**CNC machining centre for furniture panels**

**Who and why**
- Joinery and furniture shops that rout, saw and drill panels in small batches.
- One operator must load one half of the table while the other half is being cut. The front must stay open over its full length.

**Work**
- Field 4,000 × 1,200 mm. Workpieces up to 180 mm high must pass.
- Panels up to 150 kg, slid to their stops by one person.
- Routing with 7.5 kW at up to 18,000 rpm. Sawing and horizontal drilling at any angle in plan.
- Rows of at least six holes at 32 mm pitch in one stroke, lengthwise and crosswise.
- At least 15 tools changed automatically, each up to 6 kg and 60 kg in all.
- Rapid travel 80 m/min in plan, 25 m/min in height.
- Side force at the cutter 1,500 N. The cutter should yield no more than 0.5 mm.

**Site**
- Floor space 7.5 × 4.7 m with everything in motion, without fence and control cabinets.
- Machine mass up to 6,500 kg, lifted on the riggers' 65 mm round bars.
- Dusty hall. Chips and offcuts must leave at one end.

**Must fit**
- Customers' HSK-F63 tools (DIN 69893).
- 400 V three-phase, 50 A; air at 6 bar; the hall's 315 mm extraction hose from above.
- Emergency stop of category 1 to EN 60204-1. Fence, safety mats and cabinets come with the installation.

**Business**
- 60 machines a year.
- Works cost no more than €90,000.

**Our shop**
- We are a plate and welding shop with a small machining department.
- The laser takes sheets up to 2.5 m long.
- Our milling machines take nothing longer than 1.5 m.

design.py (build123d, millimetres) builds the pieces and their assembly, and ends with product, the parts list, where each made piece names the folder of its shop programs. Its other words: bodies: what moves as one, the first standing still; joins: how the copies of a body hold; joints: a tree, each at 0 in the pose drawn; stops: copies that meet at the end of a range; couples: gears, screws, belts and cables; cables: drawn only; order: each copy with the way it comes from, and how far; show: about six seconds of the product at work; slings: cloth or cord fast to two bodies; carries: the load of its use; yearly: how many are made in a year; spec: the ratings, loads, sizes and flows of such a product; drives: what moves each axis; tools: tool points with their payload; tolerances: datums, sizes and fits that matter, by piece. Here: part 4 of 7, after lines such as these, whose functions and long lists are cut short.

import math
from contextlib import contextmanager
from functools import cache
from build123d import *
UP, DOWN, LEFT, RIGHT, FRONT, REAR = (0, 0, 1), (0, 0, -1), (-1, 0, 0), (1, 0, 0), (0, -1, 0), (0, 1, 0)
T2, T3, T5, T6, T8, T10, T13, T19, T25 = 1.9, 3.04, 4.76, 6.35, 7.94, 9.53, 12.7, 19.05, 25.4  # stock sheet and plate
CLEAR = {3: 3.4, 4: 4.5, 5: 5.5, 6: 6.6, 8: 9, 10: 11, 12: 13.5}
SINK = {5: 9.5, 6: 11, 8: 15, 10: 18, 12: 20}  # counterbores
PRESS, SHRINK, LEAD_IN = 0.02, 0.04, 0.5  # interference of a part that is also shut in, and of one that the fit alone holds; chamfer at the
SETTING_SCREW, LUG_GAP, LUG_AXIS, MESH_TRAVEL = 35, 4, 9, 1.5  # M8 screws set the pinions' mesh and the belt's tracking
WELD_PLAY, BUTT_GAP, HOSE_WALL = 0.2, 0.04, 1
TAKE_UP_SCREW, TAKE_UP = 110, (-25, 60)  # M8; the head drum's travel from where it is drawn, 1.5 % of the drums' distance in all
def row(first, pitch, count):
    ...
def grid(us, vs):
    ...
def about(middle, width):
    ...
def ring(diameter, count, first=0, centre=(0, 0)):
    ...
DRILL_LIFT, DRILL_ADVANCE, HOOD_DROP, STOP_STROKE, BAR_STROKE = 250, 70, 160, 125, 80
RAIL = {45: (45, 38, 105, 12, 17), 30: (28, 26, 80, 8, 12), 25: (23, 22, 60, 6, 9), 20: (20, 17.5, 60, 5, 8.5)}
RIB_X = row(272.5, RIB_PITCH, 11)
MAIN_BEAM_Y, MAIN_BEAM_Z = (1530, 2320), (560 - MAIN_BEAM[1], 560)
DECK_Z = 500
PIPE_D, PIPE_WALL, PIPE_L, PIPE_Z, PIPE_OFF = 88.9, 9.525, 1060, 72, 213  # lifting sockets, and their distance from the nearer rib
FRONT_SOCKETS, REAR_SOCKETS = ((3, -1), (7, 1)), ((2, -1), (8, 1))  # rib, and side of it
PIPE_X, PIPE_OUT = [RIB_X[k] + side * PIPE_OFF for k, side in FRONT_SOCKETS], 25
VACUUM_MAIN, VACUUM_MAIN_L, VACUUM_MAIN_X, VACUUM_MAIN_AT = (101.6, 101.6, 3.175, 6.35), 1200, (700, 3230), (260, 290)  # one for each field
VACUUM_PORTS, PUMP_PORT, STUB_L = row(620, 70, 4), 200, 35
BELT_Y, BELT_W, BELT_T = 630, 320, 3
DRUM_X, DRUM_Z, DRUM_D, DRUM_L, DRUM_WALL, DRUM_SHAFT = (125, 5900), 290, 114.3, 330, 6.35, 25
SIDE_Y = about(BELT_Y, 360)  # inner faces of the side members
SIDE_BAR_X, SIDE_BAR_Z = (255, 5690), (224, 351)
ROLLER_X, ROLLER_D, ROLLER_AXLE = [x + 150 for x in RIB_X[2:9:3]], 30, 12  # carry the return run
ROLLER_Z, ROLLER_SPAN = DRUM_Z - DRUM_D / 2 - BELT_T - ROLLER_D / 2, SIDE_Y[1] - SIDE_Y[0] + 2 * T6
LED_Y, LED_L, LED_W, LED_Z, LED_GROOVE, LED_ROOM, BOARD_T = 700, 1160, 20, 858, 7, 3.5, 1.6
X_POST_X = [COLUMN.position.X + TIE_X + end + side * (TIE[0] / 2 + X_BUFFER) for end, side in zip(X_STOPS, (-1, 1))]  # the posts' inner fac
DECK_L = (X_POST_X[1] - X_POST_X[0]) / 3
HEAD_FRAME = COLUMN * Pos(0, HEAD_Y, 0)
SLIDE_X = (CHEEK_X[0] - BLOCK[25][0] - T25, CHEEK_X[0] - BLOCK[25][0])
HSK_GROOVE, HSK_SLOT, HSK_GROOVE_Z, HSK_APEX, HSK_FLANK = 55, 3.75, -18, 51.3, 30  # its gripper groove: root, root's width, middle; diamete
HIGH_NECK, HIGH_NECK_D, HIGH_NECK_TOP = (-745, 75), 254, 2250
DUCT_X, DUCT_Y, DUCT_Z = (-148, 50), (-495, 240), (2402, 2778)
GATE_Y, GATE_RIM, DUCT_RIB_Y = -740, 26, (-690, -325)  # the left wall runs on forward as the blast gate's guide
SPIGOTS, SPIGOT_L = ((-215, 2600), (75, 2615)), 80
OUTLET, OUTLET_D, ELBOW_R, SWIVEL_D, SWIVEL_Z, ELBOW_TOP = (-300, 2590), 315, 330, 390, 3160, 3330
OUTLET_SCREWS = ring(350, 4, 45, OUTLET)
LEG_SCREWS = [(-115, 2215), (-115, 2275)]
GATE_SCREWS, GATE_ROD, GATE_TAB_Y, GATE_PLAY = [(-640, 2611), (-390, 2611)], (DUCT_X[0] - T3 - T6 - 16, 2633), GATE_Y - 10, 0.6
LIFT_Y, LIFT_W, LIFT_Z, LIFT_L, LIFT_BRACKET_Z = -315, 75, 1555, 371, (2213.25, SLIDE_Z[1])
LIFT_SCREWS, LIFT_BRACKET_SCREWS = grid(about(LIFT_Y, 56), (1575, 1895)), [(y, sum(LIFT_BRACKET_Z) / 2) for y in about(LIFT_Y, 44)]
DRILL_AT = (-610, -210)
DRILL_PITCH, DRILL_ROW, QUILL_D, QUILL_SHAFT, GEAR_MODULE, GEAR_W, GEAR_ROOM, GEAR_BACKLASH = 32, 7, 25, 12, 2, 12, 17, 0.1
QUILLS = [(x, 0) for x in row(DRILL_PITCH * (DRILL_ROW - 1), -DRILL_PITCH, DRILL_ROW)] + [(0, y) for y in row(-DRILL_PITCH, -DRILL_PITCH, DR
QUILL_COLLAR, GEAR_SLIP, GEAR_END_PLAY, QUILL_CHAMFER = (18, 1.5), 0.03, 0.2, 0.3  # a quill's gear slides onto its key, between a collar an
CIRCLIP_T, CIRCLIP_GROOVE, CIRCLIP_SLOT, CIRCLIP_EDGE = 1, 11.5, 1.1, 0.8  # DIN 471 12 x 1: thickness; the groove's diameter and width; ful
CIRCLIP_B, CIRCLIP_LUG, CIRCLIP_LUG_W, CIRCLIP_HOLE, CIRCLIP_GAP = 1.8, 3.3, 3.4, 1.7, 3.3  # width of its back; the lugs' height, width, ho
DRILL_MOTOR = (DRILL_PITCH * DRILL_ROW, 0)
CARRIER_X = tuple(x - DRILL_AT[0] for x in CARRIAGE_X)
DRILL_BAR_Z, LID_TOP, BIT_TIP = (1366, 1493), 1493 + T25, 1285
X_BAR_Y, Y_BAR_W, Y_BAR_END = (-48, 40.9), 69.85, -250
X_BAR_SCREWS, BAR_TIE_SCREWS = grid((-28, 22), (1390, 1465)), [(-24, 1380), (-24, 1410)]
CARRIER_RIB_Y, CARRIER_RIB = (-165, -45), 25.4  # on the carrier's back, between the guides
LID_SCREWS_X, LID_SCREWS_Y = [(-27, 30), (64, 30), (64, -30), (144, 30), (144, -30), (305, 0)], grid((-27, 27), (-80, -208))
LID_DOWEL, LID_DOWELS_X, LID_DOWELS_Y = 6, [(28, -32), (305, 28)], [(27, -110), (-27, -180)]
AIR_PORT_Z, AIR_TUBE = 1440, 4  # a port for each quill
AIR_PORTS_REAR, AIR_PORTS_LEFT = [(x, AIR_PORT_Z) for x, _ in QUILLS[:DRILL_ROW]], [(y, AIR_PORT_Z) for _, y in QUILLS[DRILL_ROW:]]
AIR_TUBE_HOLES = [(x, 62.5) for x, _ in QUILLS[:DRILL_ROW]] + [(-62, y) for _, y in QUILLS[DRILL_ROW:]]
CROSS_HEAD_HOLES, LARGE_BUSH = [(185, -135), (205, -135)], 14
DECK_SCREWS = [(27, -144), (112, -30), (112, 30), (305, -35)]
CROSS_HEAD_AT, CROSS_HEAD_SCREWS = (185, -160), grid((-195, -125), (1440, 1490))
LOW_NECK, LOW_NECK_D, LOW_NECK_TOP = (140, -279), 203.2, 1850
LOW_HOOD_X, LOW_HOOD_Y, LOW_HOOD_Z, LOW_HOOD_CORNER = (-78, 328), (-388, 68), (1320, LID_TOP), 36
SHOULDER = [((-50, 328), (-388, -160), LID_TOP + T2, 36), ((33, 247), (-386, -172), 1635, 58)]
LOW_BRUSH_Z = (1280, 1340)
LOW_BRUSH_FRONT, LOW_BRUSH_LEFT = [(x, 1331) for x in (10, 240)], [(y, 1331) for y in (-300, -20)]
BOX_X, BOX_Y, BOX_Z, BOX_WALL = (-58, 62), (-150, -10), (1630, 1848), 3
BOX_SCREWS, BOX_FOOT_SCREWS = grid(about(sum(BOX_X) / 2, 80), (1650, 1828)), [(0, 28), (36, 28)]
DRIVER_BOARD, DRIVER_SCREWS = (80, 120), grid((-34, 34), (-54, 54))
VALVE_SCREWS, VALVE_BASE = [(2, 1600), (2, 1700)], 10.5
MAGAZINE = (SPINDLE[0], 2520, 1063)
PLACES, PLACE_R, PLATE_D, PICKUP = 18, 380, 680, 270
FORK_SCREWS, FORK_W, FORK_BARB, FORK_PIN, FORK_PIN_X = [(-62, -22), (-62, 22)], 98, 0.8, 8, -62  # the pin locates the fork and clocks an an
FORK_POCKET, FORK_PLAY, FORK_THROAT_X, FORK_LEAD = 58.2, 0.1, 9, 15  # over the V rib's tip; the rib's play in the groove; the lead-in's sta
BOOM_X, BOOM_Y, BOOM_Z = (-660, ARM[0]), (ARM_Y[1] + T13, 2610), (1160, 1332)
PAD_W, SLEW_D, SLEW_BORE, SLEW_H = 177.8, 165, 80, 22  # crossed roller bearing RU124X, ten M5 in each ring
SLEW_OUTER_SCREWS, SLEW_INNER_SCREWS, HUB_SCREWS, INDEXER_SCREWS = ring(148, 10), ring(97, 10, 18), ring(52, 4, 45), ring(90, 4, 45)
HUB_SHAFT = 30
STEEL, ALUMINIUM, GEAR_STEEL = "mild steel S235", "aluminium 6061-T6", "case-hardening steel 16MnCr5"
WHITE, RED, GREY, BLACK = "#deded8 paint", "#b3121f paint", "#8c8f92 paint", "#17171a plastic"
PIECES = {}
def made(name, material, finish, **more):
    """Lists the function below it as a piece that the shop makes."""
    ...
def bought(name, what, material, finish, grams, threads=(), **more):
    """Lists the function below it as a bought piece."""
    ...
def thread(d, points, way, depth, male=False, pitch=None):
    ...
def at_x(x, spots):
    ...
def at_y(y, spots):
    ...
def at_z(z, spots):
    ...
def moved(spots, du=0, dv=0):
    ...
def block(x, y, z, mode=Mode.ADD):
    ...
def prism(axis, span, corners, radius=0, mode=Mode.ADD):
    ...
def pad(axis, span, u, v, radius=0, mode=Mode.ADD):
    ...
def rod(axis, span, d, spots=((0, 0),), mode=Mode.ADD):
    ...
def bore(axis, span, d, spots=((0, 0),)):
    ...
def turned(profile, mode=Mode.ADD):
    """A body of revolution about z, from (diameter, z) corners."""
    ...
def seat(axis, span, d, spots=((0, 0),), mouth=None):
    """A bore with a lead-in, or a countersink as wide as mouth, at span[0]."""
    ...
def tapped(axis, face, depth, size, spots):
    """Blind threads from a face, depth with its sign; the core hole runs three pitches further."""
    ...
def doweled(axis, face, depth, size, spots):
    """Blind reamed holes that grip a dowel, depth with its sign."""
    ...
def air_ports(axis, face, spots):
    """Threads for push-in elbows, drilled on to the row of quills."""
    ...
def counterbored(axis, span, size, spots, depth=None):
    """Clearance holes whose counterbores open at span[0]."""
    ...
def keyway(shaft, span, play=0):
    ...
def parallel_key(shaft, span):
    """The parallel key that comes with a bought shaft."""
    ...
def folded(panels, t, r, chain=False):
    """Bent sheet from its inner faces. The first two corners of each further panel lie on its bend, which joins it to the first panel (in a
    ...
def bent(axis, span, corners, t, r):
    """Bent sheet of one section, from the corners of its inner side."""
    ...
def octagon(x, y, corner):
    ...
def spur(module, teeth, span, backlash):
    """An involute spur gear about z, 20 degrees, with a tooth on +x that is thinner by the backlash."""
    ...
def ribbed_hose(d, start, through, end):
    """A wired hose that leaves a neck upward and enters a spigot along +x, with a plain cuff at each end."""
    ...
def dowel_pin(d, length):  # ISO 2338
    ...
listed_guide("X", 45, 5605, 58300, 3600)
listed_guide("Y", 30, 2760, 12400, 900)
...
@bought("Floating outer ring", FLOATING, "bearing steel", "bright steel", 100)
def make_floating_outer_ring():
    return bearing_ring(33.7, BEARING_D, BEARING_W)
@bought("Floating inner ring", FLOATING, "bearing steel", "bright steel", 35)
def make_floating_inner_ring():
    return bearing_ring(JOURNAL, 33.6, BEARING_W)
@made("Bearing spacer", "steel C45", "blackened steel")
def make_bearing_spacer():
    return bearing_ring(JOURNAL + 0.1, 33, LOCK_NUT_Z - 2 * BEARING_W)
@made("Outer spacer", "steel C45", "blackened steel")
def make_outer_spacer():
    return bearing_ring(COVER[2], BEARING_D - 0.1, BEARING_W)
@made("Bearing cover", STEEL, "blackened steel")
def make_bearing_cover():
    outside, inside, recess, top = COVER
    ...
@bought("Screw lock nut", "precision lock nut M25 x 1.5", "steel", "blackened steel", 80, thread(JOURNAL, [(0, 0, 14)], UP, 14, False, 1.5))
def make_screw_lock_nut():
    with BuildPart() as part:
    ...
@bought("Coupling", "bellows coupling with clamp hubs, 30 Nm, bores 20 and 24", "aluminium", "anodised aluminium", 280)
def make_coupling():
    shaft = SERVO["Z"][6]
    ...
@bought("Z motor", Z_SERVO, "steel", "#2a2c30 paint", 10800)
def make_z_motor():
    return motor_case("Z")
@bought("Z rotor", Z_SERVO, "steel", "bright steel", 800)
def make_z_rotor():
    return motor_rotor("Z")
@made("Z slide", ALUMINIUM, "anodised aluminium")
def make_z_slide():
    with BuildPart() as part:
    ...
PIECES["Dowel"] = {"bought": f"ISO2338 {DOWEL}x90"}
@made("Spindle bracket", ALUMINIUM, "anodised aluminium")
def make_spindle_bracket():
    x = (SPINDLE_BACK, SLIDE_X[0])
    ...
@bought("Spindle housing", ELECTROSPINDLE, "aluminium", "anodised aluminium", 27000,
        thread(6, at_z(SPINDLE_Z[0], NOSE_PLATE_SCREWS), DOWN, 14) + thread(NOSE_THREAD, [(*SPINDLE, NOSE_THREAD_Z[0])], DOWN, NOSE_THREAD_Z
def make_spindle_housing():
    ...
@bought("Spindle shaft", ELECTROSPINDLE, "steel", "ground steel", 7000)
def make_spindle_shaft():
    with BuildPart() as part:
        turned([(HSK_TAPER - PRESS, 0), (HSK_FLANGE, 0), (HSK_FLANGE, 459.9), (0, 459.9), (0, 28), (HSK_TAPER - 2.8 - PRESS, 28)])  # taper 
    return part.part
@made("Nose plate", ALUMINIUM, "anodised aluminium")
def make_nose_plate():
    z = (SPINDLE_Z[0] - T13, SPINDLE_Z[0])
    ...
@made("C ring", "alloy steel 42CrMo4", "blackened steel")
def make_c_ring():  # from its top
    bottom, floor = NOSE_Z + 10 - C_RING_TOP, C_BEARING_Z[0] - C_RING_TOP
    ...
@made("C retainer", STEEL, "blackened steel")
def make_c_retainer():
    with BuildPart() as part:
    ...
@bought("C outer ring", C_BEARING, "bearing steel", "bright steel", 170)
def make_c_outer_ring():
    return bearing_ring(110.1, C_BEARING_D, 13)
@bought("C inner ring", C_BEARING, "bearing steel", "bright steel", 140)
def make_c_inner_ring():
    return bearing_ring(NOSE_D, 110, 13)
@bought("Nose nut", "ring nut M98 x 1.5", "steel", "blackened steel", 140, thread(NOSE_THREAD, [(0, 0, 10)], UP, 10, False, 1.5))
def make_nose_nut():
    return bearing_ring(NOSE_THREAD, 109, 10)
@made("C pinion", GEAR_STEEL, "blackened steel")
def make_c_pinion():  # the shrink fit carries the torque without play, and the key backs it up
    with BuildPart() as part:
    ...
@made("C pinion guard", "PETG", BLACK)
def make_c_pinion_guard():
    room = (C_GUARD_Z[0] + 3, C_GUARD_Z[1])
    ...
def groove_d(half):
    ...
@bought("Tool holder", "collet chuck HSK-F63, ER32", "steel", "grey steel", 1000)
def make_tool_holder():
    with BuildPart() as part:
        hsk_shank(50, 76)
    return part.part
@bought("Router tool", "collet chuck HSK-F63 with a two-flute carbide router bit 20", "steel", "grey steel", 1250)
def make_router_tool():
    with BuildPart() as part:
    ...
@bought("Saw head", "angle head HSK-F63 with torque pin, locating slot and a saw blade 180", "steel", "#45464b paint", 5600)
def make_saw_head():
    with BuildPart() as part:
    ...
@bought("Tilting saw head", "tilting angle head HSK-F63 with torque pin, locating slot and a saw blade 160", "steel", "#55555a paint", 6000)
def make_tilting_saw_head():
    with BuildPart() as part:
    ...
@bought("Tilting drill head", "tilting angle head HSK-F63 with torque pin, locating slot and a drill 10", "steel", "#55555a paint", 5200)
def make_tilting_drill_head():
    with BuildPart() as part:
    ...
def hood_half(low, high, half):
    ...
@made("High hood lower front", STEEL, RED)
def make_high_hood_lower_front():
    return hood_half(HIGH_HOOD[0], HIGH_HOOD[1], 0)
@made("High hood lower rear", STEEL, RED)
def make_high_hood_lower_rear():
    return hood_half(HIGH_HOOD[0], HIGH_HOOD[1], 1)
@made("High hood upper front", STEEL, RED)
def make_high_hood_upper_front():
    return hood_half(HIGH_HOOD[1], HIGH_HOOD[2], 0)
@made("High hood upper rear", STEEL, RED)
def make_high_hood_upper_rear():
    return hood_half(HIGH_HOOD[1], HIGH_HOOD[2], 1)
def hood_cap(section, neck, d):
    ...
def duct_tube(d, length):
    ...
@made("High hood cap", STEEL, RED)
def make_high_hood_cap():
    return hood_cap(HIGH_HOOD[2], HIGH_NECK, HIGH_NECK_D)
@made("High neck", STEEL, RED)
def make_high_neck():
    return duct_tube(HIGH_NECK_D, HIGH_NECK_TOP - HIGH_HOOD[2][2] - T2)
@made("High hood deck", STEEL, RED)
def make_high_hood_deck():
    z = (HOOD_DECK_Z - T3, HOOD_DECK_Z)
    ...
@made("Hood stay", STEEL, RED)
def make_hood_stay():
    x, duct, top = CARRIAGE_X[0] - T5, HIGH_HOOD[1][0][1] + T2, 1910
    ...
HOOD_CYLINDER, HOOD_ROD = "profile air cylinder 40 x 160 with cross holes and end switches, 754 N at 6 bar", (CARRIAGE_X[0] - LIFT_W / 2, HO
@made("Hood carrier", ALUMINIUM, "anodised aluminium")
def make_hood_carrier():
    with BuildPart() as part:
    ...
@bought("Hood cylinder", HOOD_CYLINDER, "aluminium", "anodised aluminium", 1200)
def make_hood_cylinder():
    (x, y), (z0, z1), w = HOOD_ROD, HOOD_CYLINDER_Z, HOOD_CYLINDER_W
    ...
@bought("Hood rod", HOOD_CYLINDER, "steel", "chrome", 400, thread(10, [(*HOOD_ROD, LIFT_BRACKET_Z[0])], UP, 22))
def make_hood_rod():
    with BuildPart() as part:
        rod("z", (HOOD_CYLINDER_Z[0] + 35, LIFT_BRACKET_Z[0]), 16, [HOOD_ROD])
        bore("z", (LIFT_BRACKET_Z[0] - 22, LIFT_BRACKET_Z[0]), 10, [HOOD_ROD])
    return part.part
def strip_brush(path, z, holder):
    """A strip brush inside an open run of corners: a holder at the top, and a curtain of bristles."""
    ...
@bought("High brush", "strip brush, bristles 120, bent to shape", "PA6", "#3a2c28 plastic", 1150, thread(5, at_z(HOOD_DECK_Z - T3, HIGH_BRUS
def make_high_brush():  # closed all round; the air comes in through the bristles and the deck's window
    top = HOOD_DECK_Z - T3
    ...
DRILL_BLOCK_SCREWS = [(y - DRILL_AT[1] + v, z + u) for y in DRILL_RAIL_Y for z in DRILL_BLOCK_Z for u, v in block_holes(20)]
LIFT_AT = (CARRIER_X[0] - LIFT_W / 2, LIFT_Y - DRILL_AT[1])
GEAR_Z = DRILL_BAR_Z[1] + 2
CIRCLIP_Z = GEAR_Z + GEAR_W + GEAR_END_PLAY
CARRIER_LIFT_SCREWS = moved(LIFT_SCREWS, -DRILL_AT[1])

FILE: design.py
@made("Drill carrier", ALUMINIUM, "anodised aluminium")
def make_drill_carrier():  # its rib keeps the outer drills within 0.4 under a thrust of 1500 N
    z, back = (DRILL_BAR_Z[0], 1910), CARRIER_X[1] + CARRIER_RIB
    with BuildPart() as part:
        pad("x", CARRIER_X, (-240, X_BAR_Y[1]), z, 6)
        block((CARRIER_X[1], back), CARRIER_RIB_Y, z)
        counterbored("x", CARRIER_X, 6, DRILL_BLOCK_SCREWS, 8)
        counterbored("x", CARRIER_X[::-1], 8, X_BAR_SCREWS + CROSS_HEAD_SCREWS)
        bore("x", (CARRIER_X[1], back), SINK[8], CROSS_HEAD_SCREWS)
        tapped("x", CARRIER_X[0], 18, 8, CARRIER_LIFT_SCREWS)
    return part.part


@made("Long drill bar", ALUMINIUM, "anodised aluminium")
def make_long_drill_bar():
    with BuildPart() as part:
        block((-Y_BAR_W / 2, CARRIER_X[0]), X_BAR_Y, DRILL_BAR_Z)
        seat("z", DRILL_BAR_Z, QUILL_D - PRESS, QUILLS[:DRILL_ROW + 1])
        air_ports("y", X_BAR_Y[1], AIR_PORTS_REAR)
        air_ports("x", -Y_BAR_W / 2, AIR_PORTS_LEFT[:1])
        doweled("z", DRILL_BAR_Z[1], -12, LID_DOWEL, LID_DOWELS_X)
        tapped("z", DRILL_BAR_Z[1], -14, 6, LID_SCREWS_X)
        tapped("x", CARRIER_X[0], -22, 8, X_BAR_SCREWS)
        bore("y", X_BAR_Y, CLEAR[8], BAR_TIE_SCREWS)
    return part.part


@made("Cross drill bar", ALUMINIUM, "anodised aluminium")
def make_cross_drill_bar():
    with BuildPart() as part:
        block(about(0, Y_BAR_W), (Y_BAR_END, X_BAR_Y[0]), DRILL_BAR_Z)
        seat("z", DRILL_BAR_Z, QUILL_D - PRESS, QUILLS[DRILL_ROW + 1:])
        air_ports("x", -Y_BAR_W / 2, AIR_PORTS_LEFT[1:])
        doweled("z", DRILL_BAR_Z[1], -12, LID_DOWEL, LID_DOWELS_Y)
        tapped("z", DRILL_BAR_Z[1], -14, 6, LID_SCREWS_Y)
        tapped("y", X_BAR_Y[0], -24, 8, BAR_TIE_SCREWS)
    return part.part


@made("Gear lid", ALUMINIUM, "anodised aluminium")
def make_gear_lid():  # its room is packed with grease; dowels keep both bars and the motor at the gears' centre distance
    z, w, room = (DRILL_BAR_Z[1], LID_TOP), Y_BAR_W / 2, 20
    with BuildPart() as part:
        prism("z", z, [(-w, Y_BAR_END), (w, Y_BAR_END), (w, -56), (CARRIER_X[0] - 1, -56), (CARRIER_X[0] - 1, 56), (-w, 56)], 10)
        far, low = DRILL_MOTOR[0] + room, QUILLS[-1][1] - room
        prism("z", (z[0], z[0] + GEAR_ROOM), [(-room, low), (room, low), (room, -room), (far, -room), (far, room), (-room, room)], 12, Mode.SUBTRACT)
        seat("z", z[::-1], SERVO["Drill"][1], [DRILL_MOTOR])
        bore("z", z, SERVO["Drill"][3], servo_screws("Drill", DRILL_MOTOR))
        counterbored("z", z[::-1], 6, LID_SCREWS_X + LID_SCREWS_Y)
        bore("z", z, LID_DOWEL + 0.02, LID_DOWELS_X + LID_DOWELS_Y)
        tapped("z", LID_TOP, -13, 6, DECK_SCREWS + BOX_FOOT_SCREWS)
    return part.part


PIECES["Lid dowel"] = {"bought": f"ISO2338 {LID_DOWEL}x24"}


def make_lid_dowel():
    return dowel_pin(LID_DOWEL, 24)


@made("Drill gear", GEAR_STEEL, "blackened steel")
def make_drill_gear():
    with BuildPart() as part:
        spur(GEAR_MODULE, DRILL_PITCH // GEAR_MODULE, (0, GEAR_W), GEAR_BACKLASH)
        for span in ((0, GEAR_W), (GEAR_W, 0)):
            seat("z", span, QUILL_SHAFT - PRESS)
        keyway(QUILL_SHAFT, (0, GEAR_W))
    return part.part


# The air only advances a quill. At the end of its stroke it pushes locking balls out, and these bear the Z axis' thrust until the air is let off
QUILL = "drill quill with air cylinder, stroke 70, spring return, ball lock for a thrust of 1000 N, splined shaft in ball bearings, chuck 10 with dowel drill 8"


@bought("Quill sleeve", QUILL, "steel", "ground steel", 190)
def make_quill_sleeve():
    (z0, z1), d, (low, high) = DRILL_BAR_Z, QUILL_D + SHRINK - PRESS, about(AIR_PORT_Z, 6)
    with BuildPart() as part:
        turned([(18.1, z0 - 10), (30, z0 - 10), (30, z0), (d, z0), (d, low), (d - 3, low), (d - 3, high), (d, high), (d, z1 - 1), (d - 1, z1),
                (QUILL_SHAFT + 0.1, z1), (QUILL_SHAFT + 0.1, z1 - 15), (18.1, z1 - 15)])
        bore("y", (0, d / 2), 2.5, [(0, AIR_PORT_Z)])  # the air comes in from the groove
    return part.part


@bought("Quill shaft", QUILL, "steel", "ground steel", 110)
def make_quill_shaft():  # its gear goes on greased, by hand, so that no pressing force passes through the bearings
    (collar, collar_t), d = QUILL_COLLAR, QUILL_SHAFT - PRESS - GEAR_SLIP
    groove = (CIRCLIP_Z + CIRCLIP_T - CIRCLIP_SLOT, CIRCLIP_Z + CIRCLIP_T)
    end = groove[1] + CIRCLIP_EDGE
    with BuildPart() as part:
        rod("z", (DRILL_BAR_Z[0] + 8, GEAR_Z - collar_t), QUILL_SHAFT)
        rod("z", (GEAR_Z - collar_t, GEAR_Z), collar)
        turned([(0, GEAR_Z), (d, GEAR_Z), (d, groove[0]), (CIRCLIP_GROOVE, groove[0]), (CIRCLIP_GROOVE, groove[1]), (d, groove[1]),
                (d, end), (d - 2 * QUILL_CHAMFER, end + QUILL_CHAMFER), (0, end + QUILL_CHAMFER)])
        parallel_key(QUILL_SHAFT, (GEAR_Z + 1, GEAR_Z + GEAR_W - 1))
    return part.part


@bought("Quill", QUILL, "steel", "ground steel", 190)
def make_quill():  # neighbours turn opposite ways and take right- and left-hand drills
    z0, z1 = DRILL_BAR_Z
    with BuildPart() as part:
        turned([(0, BIT_TIP), (8, BIT_TIP + 3), (8, BIT_TIP + 45), (21, BIT_TIP + 45), (21, z0 - 10.1), (18, z0 - 10.1), (18, z1 - 20), (QUILL_SHAFT + 0.1, z1 - 20), (QUILL_SHAFT + 0.1, z0 + 6), (0, z0 + 6)])
    return part.part


@bought("Gear circlip", "shaft circlip DIN 471 12 x 1, groove 11.5 x 1.1", "spring steel", "blackened spring steel", 0.5)
def make_gear_circlip():
    inner, lug_x = CIRCLIP_GROOVE / 2, (CIRCLIP_GAP + CIRCLIP_LUG_W) / 2
    hole_y = -math.sqrt((inner + CIRCLIP_LUG - CIRCLIP_HOLE) ** 2 - lug_x ** 2)
    with BuildPart() as part:
        with BuildSketch() as sketch:
            with Locations((0, 0.2 * CIRCLIP_B)):  # the ring thins toward its lugs
                Circle(inner + 0.8 * CIRCLIP_B)
            with Locations((-lug_x, -0.6 * inner), (lug_x, -0.6 * inner)):
                Rectangle(CIRCLIP_LUG_W, inner + CIRCLIP_LUG, align=(Align.CENTER, Align.MAX))
            Circle(inner + CIRCLIP_LUG, mode=Mode.INTERSECT)
            Circle(inner, mode=Mode.SUBTRACT)
            Rectangle(CIRCLIP_GAP, inner + 2 * CIRCLIP_LUG, align=(Align.CENTER, Align.MAX), mode=Mode.SUBTRACT)
            fillet(sketch.vertices(), 0.15 * CIRCLIP_B)
        extrude(sketch.sketch, CIRCLIP_T)
        bore("z", (0, CIRCLIP_T), CIRCLIP_HOLE, [(-lug_x, hole_y), (lug_x, hole_y)])
    return part.part


DRILL_MOTOR_UNIT = "high-frequency motor 400 V 2.2 kW, 4000 rpm, with thermal protector"


@bought("Drill motor", DRILL_MOTOR_UNIT, "aluminium", "#2a2c30 paint", 9500)
def make_drill_motor():
    return motor_case("Drill")


@bought("Drill rotor", DRILL_MOTOR_UNIT, "steel", "bright steel", 220)
def make_drill_rotor():
    return motor_rotor("Drill", keyed=True)


CROSS_HEAD = "horizontal drilling and grooving unit, four spindles, motor 1.5 kW with thermal protector, air cylinder stroke 70, spring return"


@bought("Cross head case", CROSS_HEAD, "aluminium", "anodised aluminium", 8000, thread(8, at_x(CARRIER_X[0], CROSS_HEAD_SCREWS), RIGHT, 22))
def make_cross_head_case():
    with BuildPart() as part:
        pad("z", (1400, 1512), (CROSS_HEAD_AT[0] - 48, CARRIER_X[0]), about(CROSS_HEAD_AT[1], 100), 5)
        bore("z", (1400, 1500), 60.1, [CROSS_HEAD_AT])
        bore("x", (CARRIER_X[0] - 22, CARRIER_X[0]), 8, CROSS_HEAD_SCREWS)
    return part.part


@bought("Cross head", CROSS_HEAD, "steel", "grey steel", 4200)
def make_cross_head():
    z = BIT_TIP + 50
    with BuildPart() as part:
        rod("z", (z, 1499.9), 60)
        pad("z", (z - 28, z + 32), about(0, 70), about(0, 70), 6)
        for axis in "xy":
            rod(axis, (-52, 52), 22, [(0, z)])
        rod("x", (-88, 88), 8, [(0, z)])
        rod("y", (0, 88), 8, [(0, z)])
        prism("y", (-50, -46), [p for pair in zip(ring(100, 16, 0, (0, z)), ring(86, 16, 3, (0, z))) for p in pair])  # grooving blade
    return part.part


LIFT_CYLINDER = "profile air cylinder 63 x 250 with cross holes, piloted check valve and end switches, 1870 N at 6 bar"


@bought("Lift cylinder", LIFT_CYLINDER, "aluminium", "anodised aluminium", 3000)
def make_lift_cylinder():
    (x, y), top = LIFT_AT, LIFT_Z + LIFT_L
    with BuildPart() as part:
        pad("z", (LIFT_Z, top), about(x, LIFT_W - 6), about(y, LIFT_W - 6), 12)
        for z in ((LIFT_Z, LIFT_Z + 40), (top - 60, top)):
            block(about(x, LIFT_W), about(y, LIFT_W), z)
        bore("z", (LIFT_Z + 45, top), 20.1, [LIFT_AT])
        bore("x", about(x, LIFT_W), CLEAR[8], CARRIER_LIFT_SCREWS)
    return part.part


@bought("Lift rod", LIFT_CYLINDER, "steel", "chrome", 850, thread(10, [(*LIFT_AT, LIFT_BRACKET_Z[0])], UP, 22))
def make_lift_rod():
    with BuildPart() as part:
        rod("z", (LIFT_Z + 50 + DRILL_LIFT, LIFT_BRACKET_Z[0]), 20, [LIFT_AT])
        bore("z", (LIFT_BRACKET_Z[0] - 22, LIFT_BRACKET_Z[0]), 10, [LIFT_AT])
    return part.part


@made("Lift bracket", ALUMINIUM, "anodised aluminium")
def make_lift_bracket():
    x = (SLIDE_X[0] - 110, SLIDE_X[0])
    with BuildPart() as part:
        block(x, about(LIFT_Y, 69.85), LIFT_BRACKET_Z)
        bore("z", LIFT_BRACKET_Z, CLEAR[10], [(LIFT_AT[0] + DRILL_AT[0], LIFT_Y)])
        counterbored("x", x, 8, LIFT_BRACKET_SCREWS)
    return part.part


# ---- Low hood, round the drills
LOW_OUTLINE = octagon(LOW_HOOD_X, LOW_HOOD_Y, LOW_HOOD_CORNER)
LOW_SKIRT = [(LOW_HOOD_X[1], Y_BAR_END - 6), *LOW_OUTLINE[:6], (LOW_HOOD_X[1], LOW_HOOD_Y[1])]  # open where the carrier stands


@made("Low hood front", STEEL, RED)
def make_low_hood_front():
    with BuildPart() as part:
        bent("z", LOW_HOOD_Z, LOW_SKIRT[:5] + [(LOW_HOOD_X[0], (sum(LOW_HOOD_Y) - BUTT_GAP) / 2)], T2, 8)
        bore("y", (LOW_HOOD_Y[0] - T2, LOW_HOOD_Y[0]), CLEAR[5], LOW_BRUSH_FRONT)
        bore("x", (LOW_HOOD_X[0] - T2, LOW_HOOD_X[0]), CLEAR[5], LOW_BRUSH_LEFT[:1])
    return part.part


@made("Low hood rear", STEEL, RED)
def make_low_hood_rear():
    with BuildPart() as part:
        bent("z", LOW_HOOD_Z, [(LOW_HOOD_X[0], (sum(LOW_HOOD_Y) + BUTT_GAP) / 2)] + LOW_SKIRT[5:], T2, 8)
        bore("x", (LOW_HOOD_X[0] - T2, LOW_HOOD_X[0]), CLEAR[5], LOW_BRUSH_LEFT[1:])
    return part.part


@made("Low hood deck", STEEL, RED)
def make_low_hood_deck():
    z, (x0, x1), (y0, y1) = (LID_TOP, LID_TOP + T2), LOW_HOOD_X, LOW_HOOD_Y
    x, y, _, corner = SHOULDER[0]
    with BuildPart() as part:
        prism("z", z, octagon((x0 - T2, x1 + T2), (y0 - T2, y1 + T2), LOW_HOOD_CORNER + 1)[:6] + [(x1 + T2, y1 + T2)], 8)
        prism("z", z, octagon((x[0] + 4, x[1] - 4), (y[0] + 4, y[1] - 4), corner), 4, Mode.SUBTRACT)
        pad("z", z, about(DRILL_MOTOR[0], 114), about(DRILL_MOTOR[1], 114), 6, Mode.SUBTRACT)
        bore("z", z, CLEAR[6], DECK_SCREWS + BOX_FOOT_SCREWS + AIR_TUBE_HOLES)
        bore("z", z, LARGE_BUSH, CROSS_HEAD_HOLES)
    return part.part


def snap_bush(hole):
    with BuildPart() as part:
        turned([(hole - 2.2, -6), (hole - 0.4, -6), (hole + 0.8, -T2 - 0.05), (hole - 0.1, -T2 - 0.05), (hole - 0.1, 0), (hole + 3.4, 0), (hole + 3.4, 1.5), (hole - 2.2, 1.5)])
    return part.part


@bought("Small bush", "snap-in grommet for a tube 4", "PA6", BLACK, 0.3)
def make_small_bush():
    return snap_bush(CLEAR[6])


@bought("Large bush", "snap-in grommet for a cable 11", "PA6", BLACK, 0.7)
def make_large_bush():
    return snap_bush(LARGE_BUSH)


@made("Shoulder front", STEEL, RED)
def make_shoulder_front():
    return hood_half(*SHOULDER, 0)


@made("Shoulder rear", STEEL, RED)
def make_shoulder_rear():
    return hood_half(*SHOULDER, 1)


@made("Low hood cap", STEEL, RED)
def make_low_hood_cap():
    return hood_cap(SHOULDER[1], LOW_NECK, LOW_NECK_D)


@made("Low neck", STEEL, RED)
def make_low_neck():
    return duct_tube(LOW_NECK_D, LOW_NECK_TOP - SHOULDER[1][2] - T2)


@bought("Low brush", "strip brush, bristles 40, bent to shape", "PA6", BLACK, 700,
        thread(5, at_y(LOW_HOOD_Y[0], LOW_BRUSH_FRONT), FRONT, 12) + thread(5, at_x(LOW_HOOD_X[0], LOW_BRUSH_LEFT), LEFT, 12))
def make_low_brush():
    with BuildPart() as part:
        strip_brush(LOW_SKIRT, LOW_BRUSH_Z, 20)
        rod("z", LOW_BRUSH_Z, 4, LOW_SKIRT[1:-1], Mode.SUBTRACT)  # notched where it is bent
        bore("y", (LOW_HOOD_Y[0], LOW_HOOD_Y[0] + 12), 5, LOW_BRUSH_FRONT)
        bore("x", (LOW_HOOD_X[0], LOW_HOOD_X[0] + 12), 5, LOW_BRUSH_LEFT)
    return part.part


BOX_MIDDLE = (sum(BOX_X) / 2, sum(BOX_Z) / 2)
BOX_LID_SCREWS = grid((BOX_X[0] + 7, BOX_X[1] - 7), (BOX_Z[0] + 7, BOX_Z[1] - 7))
BOARD_Y = BOX_Y[1] - 16


@made("Box bracket", STEEL, GREY)
def make_box_bracket():
    y, z = BOX_Y[1] + T6, LID_TOP + T2 + T6
    with BuildPart() as part:
        bent("x", BOX_X, [(45, z), (y, z), (y, BOX_Z[1])], T6, 8)
        bore("z", (z - T6, z), CLEAR[6], BOX_FOOT_SCREWS)
        bore("y", (BOX_Y[1], y), 5, BOX_SCREWS + VALVE_SCREWS)
    return part.part

@bought("Terminal box", "enclosure 120 x 218 x 140 with four glands", "ABS", "#85858a plastic", 620,
        thread(3, at_y(BOARD_Y, moved(DRIVER_SCREWS, *BOX_MIDDLE)), FRONT, 10) + thread(4, at_y(BOX_Y[0] + 4, BOX_LID_SCREWS), FRONT, 12))
def make_terminal_box():
    y, glands = (BOX_Y[0] + 4, BOX_Y[1]), grid((-70,), row(BOX_Z[0] + 40, 46, 4))
    with BuildPart() as part:
        pad("y", y, BOX_X, BOX_Z, 5)
        pad("y", (y[0], y[1] - BOX_WALL), (BOX_X[0] + BOX_WALL, BOX_X[1] - BOX_WALL), (BOX_Z[0] + BOX_WALL, BOX_Z[1] - BOX_WALL), 2, Mode.SUBTRACT)
        rod("y", y, 11, BOX_LID_SCREWS)
        rod("y", (BOARD_Y, y[1]), 8, moved(DRIVER_SCREWS, *BOX_MIDDLE))
        rod("x", (BOX_X[0] - 20, BOX_X[0]), 24, glands)
        bore("x", (BOX_X[0] - 20, BOX_X[0] + BOX_WALL), 11, glands)
        bore("y", (y[0], y[0] + 12), 4, BOX_LID_SCREWS)
        bore("y", (BOARD_Y, BOARD_Y + 10), 3, moved(DRIVER_SCREWS, *BOX_MIDDLE))
        bore("y", (y[1] - BOX_WALL, y[1]), CLEAR[5], BOX_SCREWS)
    return part.part


@bought("Terminal box lid", "lid of the enclosure 120 x 218", "ABS", "#85858a plastic", 110)
def make_terminal_box_lid():
    with BuildPart() as part:
        pad("y", (BOX_Y[0], BOX_Y[0] + 4), BOX_X, BOX_Z, 5)
        bore("y", (BOX_Y[0], BOX_Y[0] + 4), CLEAR[4], BOX_LID_SCREWS)
    return part.part


@made("Valve driver board", "FR4", "green")
def make_valve_driver_board():
    with BuildPart() as part:
        block(about(0, DRIVER_BOARD[0]), about(0, DRIVER_BOARD[1]), (0, BOARD_T))
        bore("z", (0, BOARD_T), 3.2, DRIVER_SCREWS)
    return part.part


@bought("Valve terminal", "valve terminal, 16 solenoid valves 24 V 1 W", "aluminium", "#34353a paint", 1500)
def make_valve_terminal():
    y, x = BOX_Y[1] + T6, VALVE_SCREWS[0][0]
    with BuildPart() as part:
        block(about(x, 60), (y, y + VALVE_BASE), (1590, 1800))
        for z in (*row(1612, 10, 8), *row(1712, 10, 8)):
            block(about(x, 56), (y + VALVE_BASE, y + 58), (z, z + 8))
        bore("y", (y, y + VALVE_BASE), CLEAR[5], VALVE_SCREWS)
    return part.part


# ======================================================================================== extraction manifold
DUCT_LEFT, DUCT_RIGHT = DUCT_X[0] - T3, DUCT_X[1] + T6
SPIGOT_D = (LOW_NECK_D, HIGH_NECK_D)


@made("Manifold shell", STEEL, "#8f1a2a paint")
def make_manifold_shell():
    (x0, x1), (y0, y1) = DUCT_X, DUCT_Y
    flange = [(x0, GATE_Y), (x0, y1), (x1, y1), (x1, y0), (x0 + GATE_RIM, y0), (x0 + GATE_RIM, GATE_Y)]
    with BuildPart() as part:
        folded([at_x(x0, [(GATE_Y, DUCT_Z[0]), (y1, DUCT_Z[0]), (y1, DUCT_Z[1]), (GATE_Y, DUCT_Z[1])]), *[at_z(z, flange) for z in DUCT_Z]], T3, 3)
        for spot, d in zip(SPIGOTS, SPIGOT_D):
            bore("x", (DUCT_LEFT, DUCT_X[0]), d - 4, [spot])
    return part.part


@made("Manifold back", STEEL, "#8f1a2a paint")
def make_manifold_back():
    x = (DUCT_X[1], DUCT_RIGHT)
    with BuildPart() as part:
        block(x, DUCT_Y, (DUCT_Z[0] - T3, DUCT_Z[1] + T3))
        bore("x", x, OUTLET_D - 2, [OUTLET])
        bore("x", x, 6, OUTLET_SCREWS)
    return part.part


GATE_X = DUCT_X[0] + GATE_PLAY
GATE_SLOT_X = GATE_X + T2 + GATE_PLAY


def manifold_end(left):
    with BuildPart() as part:
        pad("y", (0, T3), (left, DUCT_X[1] - 0.1), (DUCT_Z[0] + 0.1, DUCT_Z[1] - 0.1), 3)
    return part.part


@made("Manifold end", STEEL, "#8f1a2a paint")
def make_manifold_end():
    return manifold_end(DUCT_X[0] + 0.1)


@made("Manifold front", STEEL, "#8f1a2a paint")
def make_manifold_front():
    return manifold_end(GATE_SLOT_X)


@made("Gate guide", STEEL, "#8f1a2a paint")
def make_gate_guide():
    with BuildPart() as part:
        block((GATE_SLOT_X + 0.5, GATE_SLOT_X + 0.5 + T6), (DUCT_Y[0] + 5, DUCT_Y[1] - 5), (0, 25.4))
    return part.part


@made("Blast gate", STEEL, "#8f1a2a paint")
def make_blast_gate():  # rides on the shell's lower bend and shuts the hose of the unit that is not at work
    (z0, z1), (x, z), (small, middle) = (DUCT_Z[0] + 1.6, DUCT_Z[1] - 4), GATE_ROD, SPIGOTS[0]
    with BuildPart() as part:
        folded([at_x(GATE_X, [(GATE_TAB_Y, z0), (DUCT_Y[1] - 15, z0), (DUCT_Y[1] - 15, z1), (GATE_TAB_Y, z1)]),
                at_y(GATE_TAB_Y, [(GATE_X, z0), (GATE_X, z1), (x - 12, z + 15), (x - 12, z - 15)])], T2, 3)
        pad("x", (GATE_X, GATE_X + T2), about(small, 210), about(middle, 210), 40, Mode.SUBTRACT)
        bore("y", (GATE_TAB_Y - T2, GATE_TAB_Y), CLEAR[6], [GATE_ROD])
    return part.part


@made("Manifold rib", STEEL, "#8f1a2a paint")
def make_manifold_rib():
    with BuildPart() as part:
        block((DUCT_LEFT - 18, DUCT_LEFT), (-T6, 0), DUCT_Z)
        bore("y", (-T6, 0), 14, [GATE_ROD])
    return part.part


@made("Actuator pad", STEEL, "#8f1a2a paint")
def make_actuator_pad():
    with BuildPart() as part:
        pad("x", (-T6, 0), about(0, 30), (-12, 30), 3)
        bore("x", (-T6, 0), 5)
    return part.part


@made("Manifold leg", STEEL, "#8f1a2a paint")
def make_manifold_leg():
    top = DUCT_Z[0] - T3
    with BuildPart() as part:
        prism("y", about(0, T10), [(-140, 2190), (-90, 2190), (DUCT_X[1] - 5, top - 30), (DUCT_X[1] - 5, top), (-140, top)])
        bore("y", about(0, T10), CLEAR[10], LEG_SCREWS)
    return part.part


@made("Small spigot", STEEL, "#8f1a2a paint")
def make_small_spigot():
    return duct_tube(SPIGOT_D[0], SPIGOT_L)


@made("Large spigot", STEEL, "#8f1a2a paint")
def make_large_spigot():
    return duct_tube(SPIGOT_D[1], SPIGOT_L)


GATE_CYLINDER, GATE_FOOT_X = "air cylinder 20 x 290 on feet", (DUCT_LEFT - T6 - 7, DUCT_LEFT - T6)


@bought("Gate actuator", GATE_CYLINDER, "aluminium", "anodised aluminium", 450)
def make_gate_actuator():
    (y0, z), (y1, _) = GATE_SCREWS
    with BuildPart() as part:
        rod("y", (y0 - 40, y1 + 50), 22, [GATE_ROD])
        for y in (y0, y1):
            block(GATE_FOOT_X, about(y, 24), (z - 10, z + 28))
        bore("x", GATE_FOOT_X, CLEAR[5], GATE_SCREWS)
        bore("y", (y0 - 40, y1 + 40), 10.1, [GATE_ROD])
    return part.part


@bought("Gate rod", GATE_CYLINDER, "steel", "chrome", 240, thread(6, at_y(GATE_TAB_Y, [GATE_ROD]), FRONT, 16))
def make_gate_rod():
    with BuildPart() as part:
        rod("y", (GATE_TAB_Y, GATE_SCREWS[1][0] + 40), 10, [GATE_ROD])
        bore("y", (GATE_TAB_Y, GATE_TAB_Y + 16), 6, [GATE_ROD])
    return part.part


@bought("Duct elbow", "galvanised duct elbow 315, 90 degrees, with flange and ball swivel", "steel", "zinc steel", 12000)
def make_duct_elbow():  # the hall's hose goes on its sleeve
    stub, ball, rise = 55, SWIVEL_Z - OUTLET[1], ELBOW_TOP - OUTLET[1]
    with BuildPart() as part:
        rod("x", (0, stub), OUTLET_D)
        rod("x", (0, 5), 376)
        bore("x", (0, stub), OUTLET_D - 2)
        for start, turn, out in ((0, 90, 0), (21, 1.5, 4), (44, 1.5, 4), (67, 1.5, 4)):  # the bend and its seams
            hinge = Axis((stub, 0, ELBOW_R), FRONT)
            with BuildSketch(Plane.YZ.offset(stub), mode=Mode.PRIVATE) as section:
                Circle(OUTLET_D / 2 + out)
                Circle(OUTLET_D / 2 - (0.5 if out else 1), mode=Mode.SUBTRACT)
            revolve(section.sketch.rotate(hinge, start).faces(), hinge, turn)
        top = [(stub + ELBOW_R, 0)]
        with Locations((*top[0], ball)):
            Sphere(SWIVEL_D / 2)
        for d, z in ((OUTLET_D, (ELBOW_R, rise)), (SWIVEL_D + 6, (ball - 5, ball + 25)), (OUTLET_D + 12, (ball - 170, ball - 155))):
            rod("z", z, d, top)
        with Locations((*top[0], ball)):
            Sphere(SWIVEL_D / 2 - 1, mode=Mode.SUBTRACT)
        bore("z", (ELBOW_R, ball + SWIVEL_D / 2), OUTLET_D - 2, top)
        bore("x", (0, 5), CLEAR[6], moved(OUTLET_SCREWS, -OUTLET[0], -OUTLET[1]))
    return part.part


HOSE_END = DUCT_LEFT - SPIGOT_L + 50
LOW_HOSE_START, HIGH_HOSE_START = (LOW_NECK[0] + DRILL_AT[0], LOW_NECK[1] + DRILL_AT[1], LOW_NECK_TOP - 50), (*HIGH_NECK, HIGH_NECK_TOP - 50)


@bought("Low hose", "wired polyurethane extraction hose 203, 1700 long, closes up to 450", "TPU", "#b98d66 plastic", 2600, flexible=True)
def make_low_hose():
    with BuildPart() as part:
        ribbed_hose(LOW_NECK_D, LOW_HOSE_START, [(-490, -465, 1975), (-600, -375, 2130), (-735, -275, 2345), (-660, -235, 2535), (-450, -220, 2598)], (HOSE_END, *SPIGOTS[0]))
    return part.part


@bought("High hose", "wired polyurethane extraction hose 254, 1600 long, closes up to 450", "TPU", "#c29458 plastic", 2700, flexible=True)
def make_high_hose():
    with BuildPart() as part:
        ribbed_hose(HIGH_NECK_D, HIGH_HOSE_START, [(-795, 80, 2450), (-735, 85, 2650), (-555, 85, 2715), (-380, 80, 2650)], (HOSE_END, *SPIGOTS[1]))
    return part.part


def band_clip(d):
    """A stepped band that grips the neck and the hose's cuff."""
    with BuildPart() as part:
        rod("z", (-8, 16), d + 2 * HOSE_WALL + 2)
        block((d / 2, d / 2 + 16), (-14, 14), (0, 14))
        bore("z", (-8, 0), d)
        bore("z", (0, 16), d + 2 * HOSE_WALL)
    return part.part


@bought("Small hose clip", "stepped worm-drive hose clip 203", "stainless steel", "bright steel", 190)
def make_small_hose_clip():
    return band_clip(LOW_NECK_D)


@bought("Large hose clip", "stepped worm-drive hose clip 254", "stainless steel", "bright steel", 230)
def make_large_hose_clip():
    return band_clip(HIGH_NECK_D)


# ======================================================================================== magazine
PAD_Z = BOOM_Z[0] - T19 - MAGAZINE[2]  # underside of the pad, over the plate


@made("Magazine boom", STEEL, WHITE)
def make_magazine_boom():
    y, z0, z1 = BOOM_Y[0] + T8, BOOM_Z[0] + T8, BOOM_Z[1] - T8
    with BuildPart() as part:
        bent("x", BOOM_X, [(BOOM_Y[1], z0), (y, z0), (y, z1), (BOOM_Y[1] - 50, z1)], T8, 10)
        bore("z", (BOOM_Z[0], z0), 36, [MAGAZINE[:2]])
        bore("z", (BOOM_Z[0], z0), CLEAR[8], moved(INDEXER_SCREWS, *MAGAZINE[:2]))
    return part.part


@made("Boom end", STEEL, WHITE)
def make_boom_end():
    with BuildPart() as part:
        pad("x", (BOOM_X[0] - T6, BOOM_X[0]), BOOM_Y, BOOM_Z, 14)
    return part.part


@made("Magazine pad", STEEL, WHITE)
def make_magazine_pad():
    with BuildPart() as part:
        block(about(0, PAD_W), about(0, PAD_W), (0, T19))
        bore("z", (0, T19), 36)
        bore("z", (0, T19), 5, SLEW_OUTER_SCREWS)
        counterbored("z", (0, T19), 8, INDEXER_SCREWS)
    return part.part


SLEW = "crossed roller bearing RU124X, 80 x 165 x 22, bolted"


@bought("Slew outer ring", SLEW, "bearing steel", "ground steel", 1500)
def make_slew_outer_ring():
    with BuildPart() as part:
        turned([(124.1, 0), (SLEW_D, 0), (SLEW_D, SLEW_H), (124.1, SLEW_H)])
        counterbored("z", (0, SLEW_H), 5, SLEW_OUTER_SCREWS, 5.5)
    return part.part


@bought("Slew inner ring", SLEW, "bearing steel", "ground steel", 1000, thread(5, at_z(0, SLEW_INNER_SCREWS), DOWN, SLEW_H - 0.5))
def make_slew_inner_ring():
    with BuildPart() as part:
        turned([(SLEW_BORE, 0), (124, 0), (124, SLEW_H - 0.5), (SLEW_BORE, SLEW_H - 0.5)])
        bore("z", (0, SLEW_H), 5, SLEW_INNER_SCREWS)
    return part.part


HUB_TOP, HUB_FLANGE, HUB_PILOT = PAD_Z - SLEW_H, 15, 30
HUB_PROFILE = [(HUB_PILOT - 2.04, -8), (HUB_PILOT - 0.04, -7), (HUB_PILOT - 0.04, 0), (74, 0), (74, HUB_TOP - HUB_FLANGE), (116, HUB_TOP - HUB_FLANGE), (116, HUB_TOP),
               (SLEW_BORE - 0.04, HUB_TOP), (SLEW_BORE - 0.04, HUB_TOP + 5), (SLEW_BORE - 2.04, HUB_TOP + 6), (HUB_SHAFT, HUB_TOP + 6), (HUB_SHAFT, 159), (HUB_SHAFT - 2, 160)]


@made("Magazine hub", "steel C45", "blackened steel")
def make_magazine_hub():
    with BuildPart() as part:
        turned([(0, HUB_PROFILE[0][1]), *HUB_PROFILE, (0, HUB_PROFILE[-1][1])])
        bore("z", (HUB_TOP - HUB_FLANGE, HUB_TOP), CLEAR[5], SLEW_INNER_SCREWS)
        tapped("z", 0, 20, 10, HUB_SCREWS)
    return part.part


INDEXER = "AC servo motor 400 V 0.75 kW with brake, multi-turn absolute encoder, thermal protector and hollow-shaft angle gearbox 60:1, 80 Nm, keyless clamping bush"


@bought("Index motor", INDEXER, "aluminium", "#2a2c30 paint", 9500, thread(8, at_z(0, INDEXER_SCREWS), DOWN, 15))
def make_index_motor():
    with BuildPart() as part:
        pad("z", (0, 105), about(0, 110), about(0, 110), 10)
        pad("x", (55, 290), about(0, 90), (12, 102), 14)
        bore("z", (0, 105), 45.1)
        bore("z", (0, 15), 8, INDEXER_SCREWS)
    return part.part


@bought("Index motor shaft", INDEXER, "steel", "bright steel", 700)
def make_index_motor_shaft():
    with BuildPart() as part:
        turned([(HUB_SHAFT, 1), (45, 1), (45, 105), (HUB_SHAFT, 105)])
    return part.part


PLACE_ANGLES = row(PICKUP, 360 // PLACES, PLACES)
FORK_PLACES = [Rot(0, 0, a) * Pos(PLACE_R, 0, 0) for a in PLACE_ANGLES]
PLATE_FORK_SCREWS, PLATE_FORK_PINS = ([tuple((place * Pos(*p, 0)).position)[:2] for place in FORK_PLACES for p in spots] for spots in (FORK_SCREWS, [(FORK_PIN_X, 0)]))


@made("Magazine plate", ALUMINIUM, "anodised aluminium")
def make_magazine_plate():
    z = (-T13, 0)
    with BuildPart() as part:
        rod("z", z, PLATE_D)
        bore("z", z, 110, ring(380, 6))
        seat("z", z[::-1], HUB_PILOT)
        bore("z", z, CLEAR[10], HUB_SCREWS)
        bore("z", z, 6, PLATE_FORK_SCREWS)
        bore("z", z, FORK_PIN - PRESS, PLATE_FORK_PINS)
    return part.part

PIECES["Fork pin"], FORK_PIN_L = {"bought": f"ISO2338 {FORK_PIN}x40"}, 40


def make_fork_pin():
    return dowel_pin(FORK_PIN, FORK_PIN_L)


FORK_THROAT, FORK_TIP, FORK_WASHER = FORK_POCKET / 2 - FORK_BARB, 26, 1.6
FORK_FLANK = (groove_d((T8 + FORK_PLAY) / 2) - FORK_POCKET) / 2  # how wide the rib's flanks are, seen from above
TOOL_Z = (T8 - FORK_PLAY) / 2 - HSK_GROOVE_Z  # a tool's gauge face over the plate, as it hangs on the upper flank


def fork_opening(wider=0):
    """The corners of one jaw's throat and lead-in, so much further into the jaw."""
    lead, y = math.radians(FORK_LEAD), FORK_THROAT + wider
    x = FORK_THROAT_X - wider * math.tan(lead / 2)
    return [(math.sqrt((FORK_POCKET / 2 + wider) ** 2 - y ** 2), y), (x, y), (FORK_TIP + 6, y + (FORK_TIP + 6 - x) * math.tan(lead))]


def fork_blank():
    jaw, mouth = [(-76, FORK_W / 2), (8, FORK_W / 2), (FORK_TIP, 39)], fork_opening()
    with BuildPart() as part:
        for corners, mode in ((jaw, Mode.ADD), (mouth, Mode.SUBTRACT)):
            prism("z", (0, T8), corners + [(x, -y) for x, y in corners[::-1]], mode=mode)
        bore("z", (0, T8), FORK_POCKET)
        for s in (-1, 1):  # slits, so that the jaws spring
            block((-43, -5), (21 * s, 27 * s), (0, T8), Mode.SUBTRACT)
            bore("z", (0, T8), 6, [(-43, 24 * s)])
        bore("z", (0, T8), CLEAR[6], FORK_SCREWS)
        bore("z", (0, T8), FORK_PIN + 0.02, [(FORK_PIN_X, 0)])
    return part.part


@bought("Fork washer", "large washer ISO 7093, M6", "steel", "zinc steel", 3)
def make_fork_washer():  # spreads the screw's force on the acetal
    with BuildPart() as part:
        rod("z", (0, FORK_WASHER), 18)
        bore("z", (0, FORK_WASHER), 6.4)
    return part.part


@made("Tool fork", "acetal (POM)", "#e8e6dc plastic")
def make_tool_fork():  # its V rib fits the gripper groove of DIN 69893 and holds with about 120 N; the heaviest tool pulls with 40 N at an emergency stop
    drop = FORK_FLANK * math.tan(math.radians(HSK_FLANK))
    with BuildPart() as part:
        add(fork_blank())
        for face, rib in ((0, drop), (T8, T8 - drop)):
            turned([(0, face), (FORK_POCKET + 2 * FORK_FLANK, face), (FORK_POCKET, rib), (0, rib)], Mode.SUBTRACT)
            rims = [[(0, corners[0][1]), *corners[1:]] for corners in (fork_opening(FORK_FLANK), fork_opening())]
            loft([Face(Wire.make_polygon(at_z(z, rim + [(x, -y) for x, y in rim[::-1]]))) for z, rim in zip((face, rib), rims)], ruled=True, mode=Mode.SUBTRACT)
    return part.part


# ======================================================================================== putting it together
PLACED, BODIES, JOINS, ORDER, SCREWS = {}, {"bed": []}, [], [], {}
now = {"body": "bed", "frame": Pos(), "steps": ORDER}
FACING = {UP: Rot(0, 0, 0), DOWN: Rot(180, 0, 0), RIGHT: Rot(0, 90, 0), LEFT: Rot(0, -90, 0), FRONT: Rot(90, 0, 0), REAR: Rot(-90, 0, 0)}
FAR = 1200  # travel of what is lowered or slid in from outside


def link(body, frame=Pos()):
    """What follows belongs to this body and is placed in this frame."""
    now.update(body=body, frame=frame)


def at(*points):
    return [Pos(*p) for p in points]


def facing(way, points):
    return [Pos(*p) * (FACING[way] if way in FACING else Plane((0, 0, 0), z_dir=way).location) for p in points]


def lying(along, way, points):
    return [Plane(p, x_dir=along, z_dir=way).location for p in points]


def place(name, places=(Pos(),), body=None):
    """Adds copies of a piece and gives their names."""
    first = len(PLACED.setdefault(name, []))
    PLACED[name] += [now["frame"] * p for p in places]
    names = [f"{name}-{first + k + 1}" for k in range(len(places))]
    BODIES.setdefault(body or now["body"], []).extend(names)
    return names


def step(names, way, travel=FAR):
    """way: where they come from, or a list of moves from their place outward."""
    now["steps"].append({"put": list(names), **({"path": [list(move) for move in way]} if isinstance(way, list) else {"from": list(way), "travel": travel})})


def join(how, these, those):
    """Pairs two lists off; a list of one is joined to all of the other."""
    count = max(len(these), len(those))
    JOINS.extend([a, b, how] for a, b in zip(these * (count // len(these)), those * (count // len(those))))


def put(name, places=(Pos(),), way=UP, travel=FAR, apart=False, **joined):
    """Places copies, puts them in (one by one if apart) and joins them: weld=[...], press=[...]."""
    names = place(name, places)
    for some in [[n] for n in names] if apart else [names]:
        step(some, way, travel)
    for how, others in joined.items():
        join(how, names, others)
    return names


def put_unit(parts, places=(Pos(),), way=UP, travel=FAR):
    """The parts of one bought unit, each with its body (None: the present one), go in together."""
    names = [place(name, places, body) for name, body in parts.items()]
    for together in zip(*names):
        step(together, way, travel)
    return names


def screws(size, length, way, points):  # all are set with thread locker, which no join names
    name = f"Screw M{size}x{length}"
    PIECES[name], SCREWS[name] = {"bought": f"ISO4762 M{size}x{length}"}, (size, length)
    for k in range(0, len(points), 4):
        step(place(name, facing(way, points[k:k + 4])), way, length + size + 4)


@contextmanager
def aside(name, way=UP, travel=FAR):
    """What is put in here is built apart, and goes in as one."""
    outer, now["steps"] = now["steps"], []
    yield
    ORDER.append({"group": name, "steps": now["steps"]})
    now["steps"] = outer
    step(["@" + name], way, travel)


def guide(axis, size, holes, along, way, origins, screw_length):
    """Profile rails whose first holes lie at the origins, with their screws."""
    put(f"{axis} rail", lying(along, way, origins), UP if axis == "Y" else way)
    floor = RAIL[size][1] - RAIL[size][4]
    screws(RAIL[size][3], screw_length, way, [tuple(Vector(p) + Vector(along) * (h - holes[0]) + Vector(way) * floor) for p in origins for h in holes])


def gearmotor(axis, spot, turn, pinion, pinion_place):
    """A servo gearmotor standing on its flange, with the pinion pressed onto its keyed shaft."""
    with aside(f"{axis} drive"):
        parts = {f"{axis} motor": None, f"{axis} rotor": f"{axis} rotor", f"{axis} reducer": None, f"{axis} reducer shaft": f"{axis} pinion"}
        shaft = put_unit(parts, [Pos(*spot) * Rot(0, 0, turn)])[3]
        wheel = place(pinion, [Pos(*spot[:2], 0) * Rot(0, 0, turn) * pinion_place], f"{axis} pinion")
        step(wheel, DOWN, 100)
        join("press", wheel, shaft)
    size = SERVO[axis][3]
    screws(size, {10: 35, 8: 30, 6: 25}[size], UP, at_z(spot[2] + FLANGE_T, servo_screws(axis, spot[:2])))


def setting_screw(face, name="Setting screw", length=SETTING_SCREW, gap=LUG_GAP, path=None):
    """The screw in a setting lug that stands a gap off the face, with its lock nut."""
    way = tuple(round(v) for v in Plane(face).z_dir)
    put("Nut M8", [face * Pos(0, 0, gap + T13)], way, 20)
    put(name, [face * Pos(0, 0, length)], path or way, length - gap)


def cast(name, places, seats):
    """Resin that is cast on its seats."""
    names = place(name, places)
    now["steps"].append({"put": names, "in_place": "poured"})
    join("glue", names, seats)


def earth_lug(point, way, barrel, length=12):
    put("Earth lug", lying(barrel, way, [point]), way, 30)
    screws(6, length, way, [tuple(Vector(point) + Vector(way))])


def lift_bracket(y):
    """Holds the rod of the cylinder at y on the slide."""
    link("slide", HEAD_FRAME)
    put("Lift bracket", at((0, y - LIFT_Y, 0)), LEFT)
    screws(8, 120, LEFT, at_x(SLIDE_X[0] - 101, moved(LIFT_BRACKET_SCREWS, y - LIFT_Y)))
    screws(10, 50, UP, [(HOOD_ROD[0], y, LIFT_BRACKET_Z[1])])


def reference_switch(spot, way, nut_spot, nut_way):
    """Screwed in to 2 from its target, and locked."""
    put("Reference switch", facing(way, [spot]), way, 75)
    put("Switch nut", facing(nut_way, [nut_spot]), nut_way, 65)


PIECES.update({f"Nut M{size}": {"bought": f"ISO4032 M{size}"} for size in (6, 8, 12, 20)})
PIECES.update({"Flat screw": {"bought": "ISO10642 M6x35"}, "Setting screw": {"bought": f"ISO4017 M8x{SETTING_SCREW}"},
               "Take-up screw": {"bought": f"ISO4017 M8x{TAKE_UP_SCREW}"}})

# ---- Bed weldment
ribs = put("Cross rib", at(*[(x, 0, 0) for x in RIB_X]))
section_ribs = [ribs[1], ribs[5], ribs[9]]
for x, way, carriers in zip(VACUUM_MAIN_X, (LEFT, RIGHT), (ribs[1:4], ribs[6:9])):
    main = put("Vacuum main", at((x, *VACUUM_MAIN_AT)), way, 2600)
    join("weld", main, carriers)
    put("Vacuum main cap", at(*[(end, *VACUUM_MAIN_AT) for end in (x - T3, x + VACUUM_MAIN_L)]), weld=main)
    put("Hose stub", facing(FRONT, [(x + port, VACUUM_MAIN_AT[0] - VACUUM_MAIN[0] / 2, VACUUM_MAIN_AT[1]) for port in VACUUM_PORTS]), FRONT, 60, weld=main)
    put("Pump stub", facing(DOWN, [(x + PUMP_PORT, VACUUM_MAIN_AT[0], VACUUM_MAIN_AT[1] - VACUUM_MAIN[1] / 2)]), DOWN, 60, weld=main)
main_beams = put("Main beam", at(*[(0, y, sum(MAIN_BEAM_Z) / 2) for y in MAIN_BEAM_Y]))
front_beam, middle_beam = put("Front beam"), put("Middle beam")
for beam in main_beams + front_beam + middle_beam:
    join("weld", [beam], ribs)
X_SEATS = [at((0, y, MAIN_BEAM_Z[1])) for y in MAIN_BEAM_Y]
x_seats = put("Rail seat", X_SEATS[0], weld=main_beams[:1]) + put("Rail and rack seat", X_SEATS[1], weld=main_beams[1:])
decks = put("Deck plate", at(*[(x, sum(MAIN_BEAM_Y) / 2, DECK_Z) for x in row(X_POST_X[0], DECK_L, 3)]), apart=True, weld=section_ribs)
for post in put("Buffer post", at(*[(x, sum(MAIN_BEAM_Y) / 2, 0) for x in (X_POST_X[0] - T25, X_POST_X[1])]), weld=decks[::2]):
    join("weld", [post], main_beams)
webs = []
for sockets, web_y in ((FRONT_SOCKETS, (T6 + T13 / 2, PIPE_L - 2 * PIPE_OUT - 10)), (REAR_SOCKETS, (MAIN_BEAM_Y[1] + 45, MAIN_BEAM_Y[0] + 45))):
    for k, side in sockets:
        webs.append(put("Socket web", [Pos(RIB_X[k] + side * PIPE_OFF, y, 0) * Rot(0, 0, 90 + 90 * side) for y in web_y], DOWN, 200, weld=[ribs[k]]))
        join("weld", webs[-1], [ribs[k + side]])
for both in webs[len(FRONT_SOCKETS):]:
    join("weld", both, main_beams[::-1])
sides = put("Conveyor side", at((0, SIDE_Y[0] - T6, 0), (0, SIDE_Y[1], 0)))
for side in sides:
    join("weld", [side], ribs[::2])
for side, y in zip(sides, about(BELT_Y, ROLLER_SPAN + T6)):
    put("Roller lug", at(*[(x, y, ROLLER_Z) for x in ROLLER_X]), DOWN, 300, weld=[side])
slider_beds = put("Slider bed", at(*[(x, 0, DRUM_Z + DRUM_D / 2) for x in row(SIDE_BAR_X[0], SLIDER_L, 3)]), apart=True, weld=sides[:1])
join("weld", slider_beds, sides[1:])
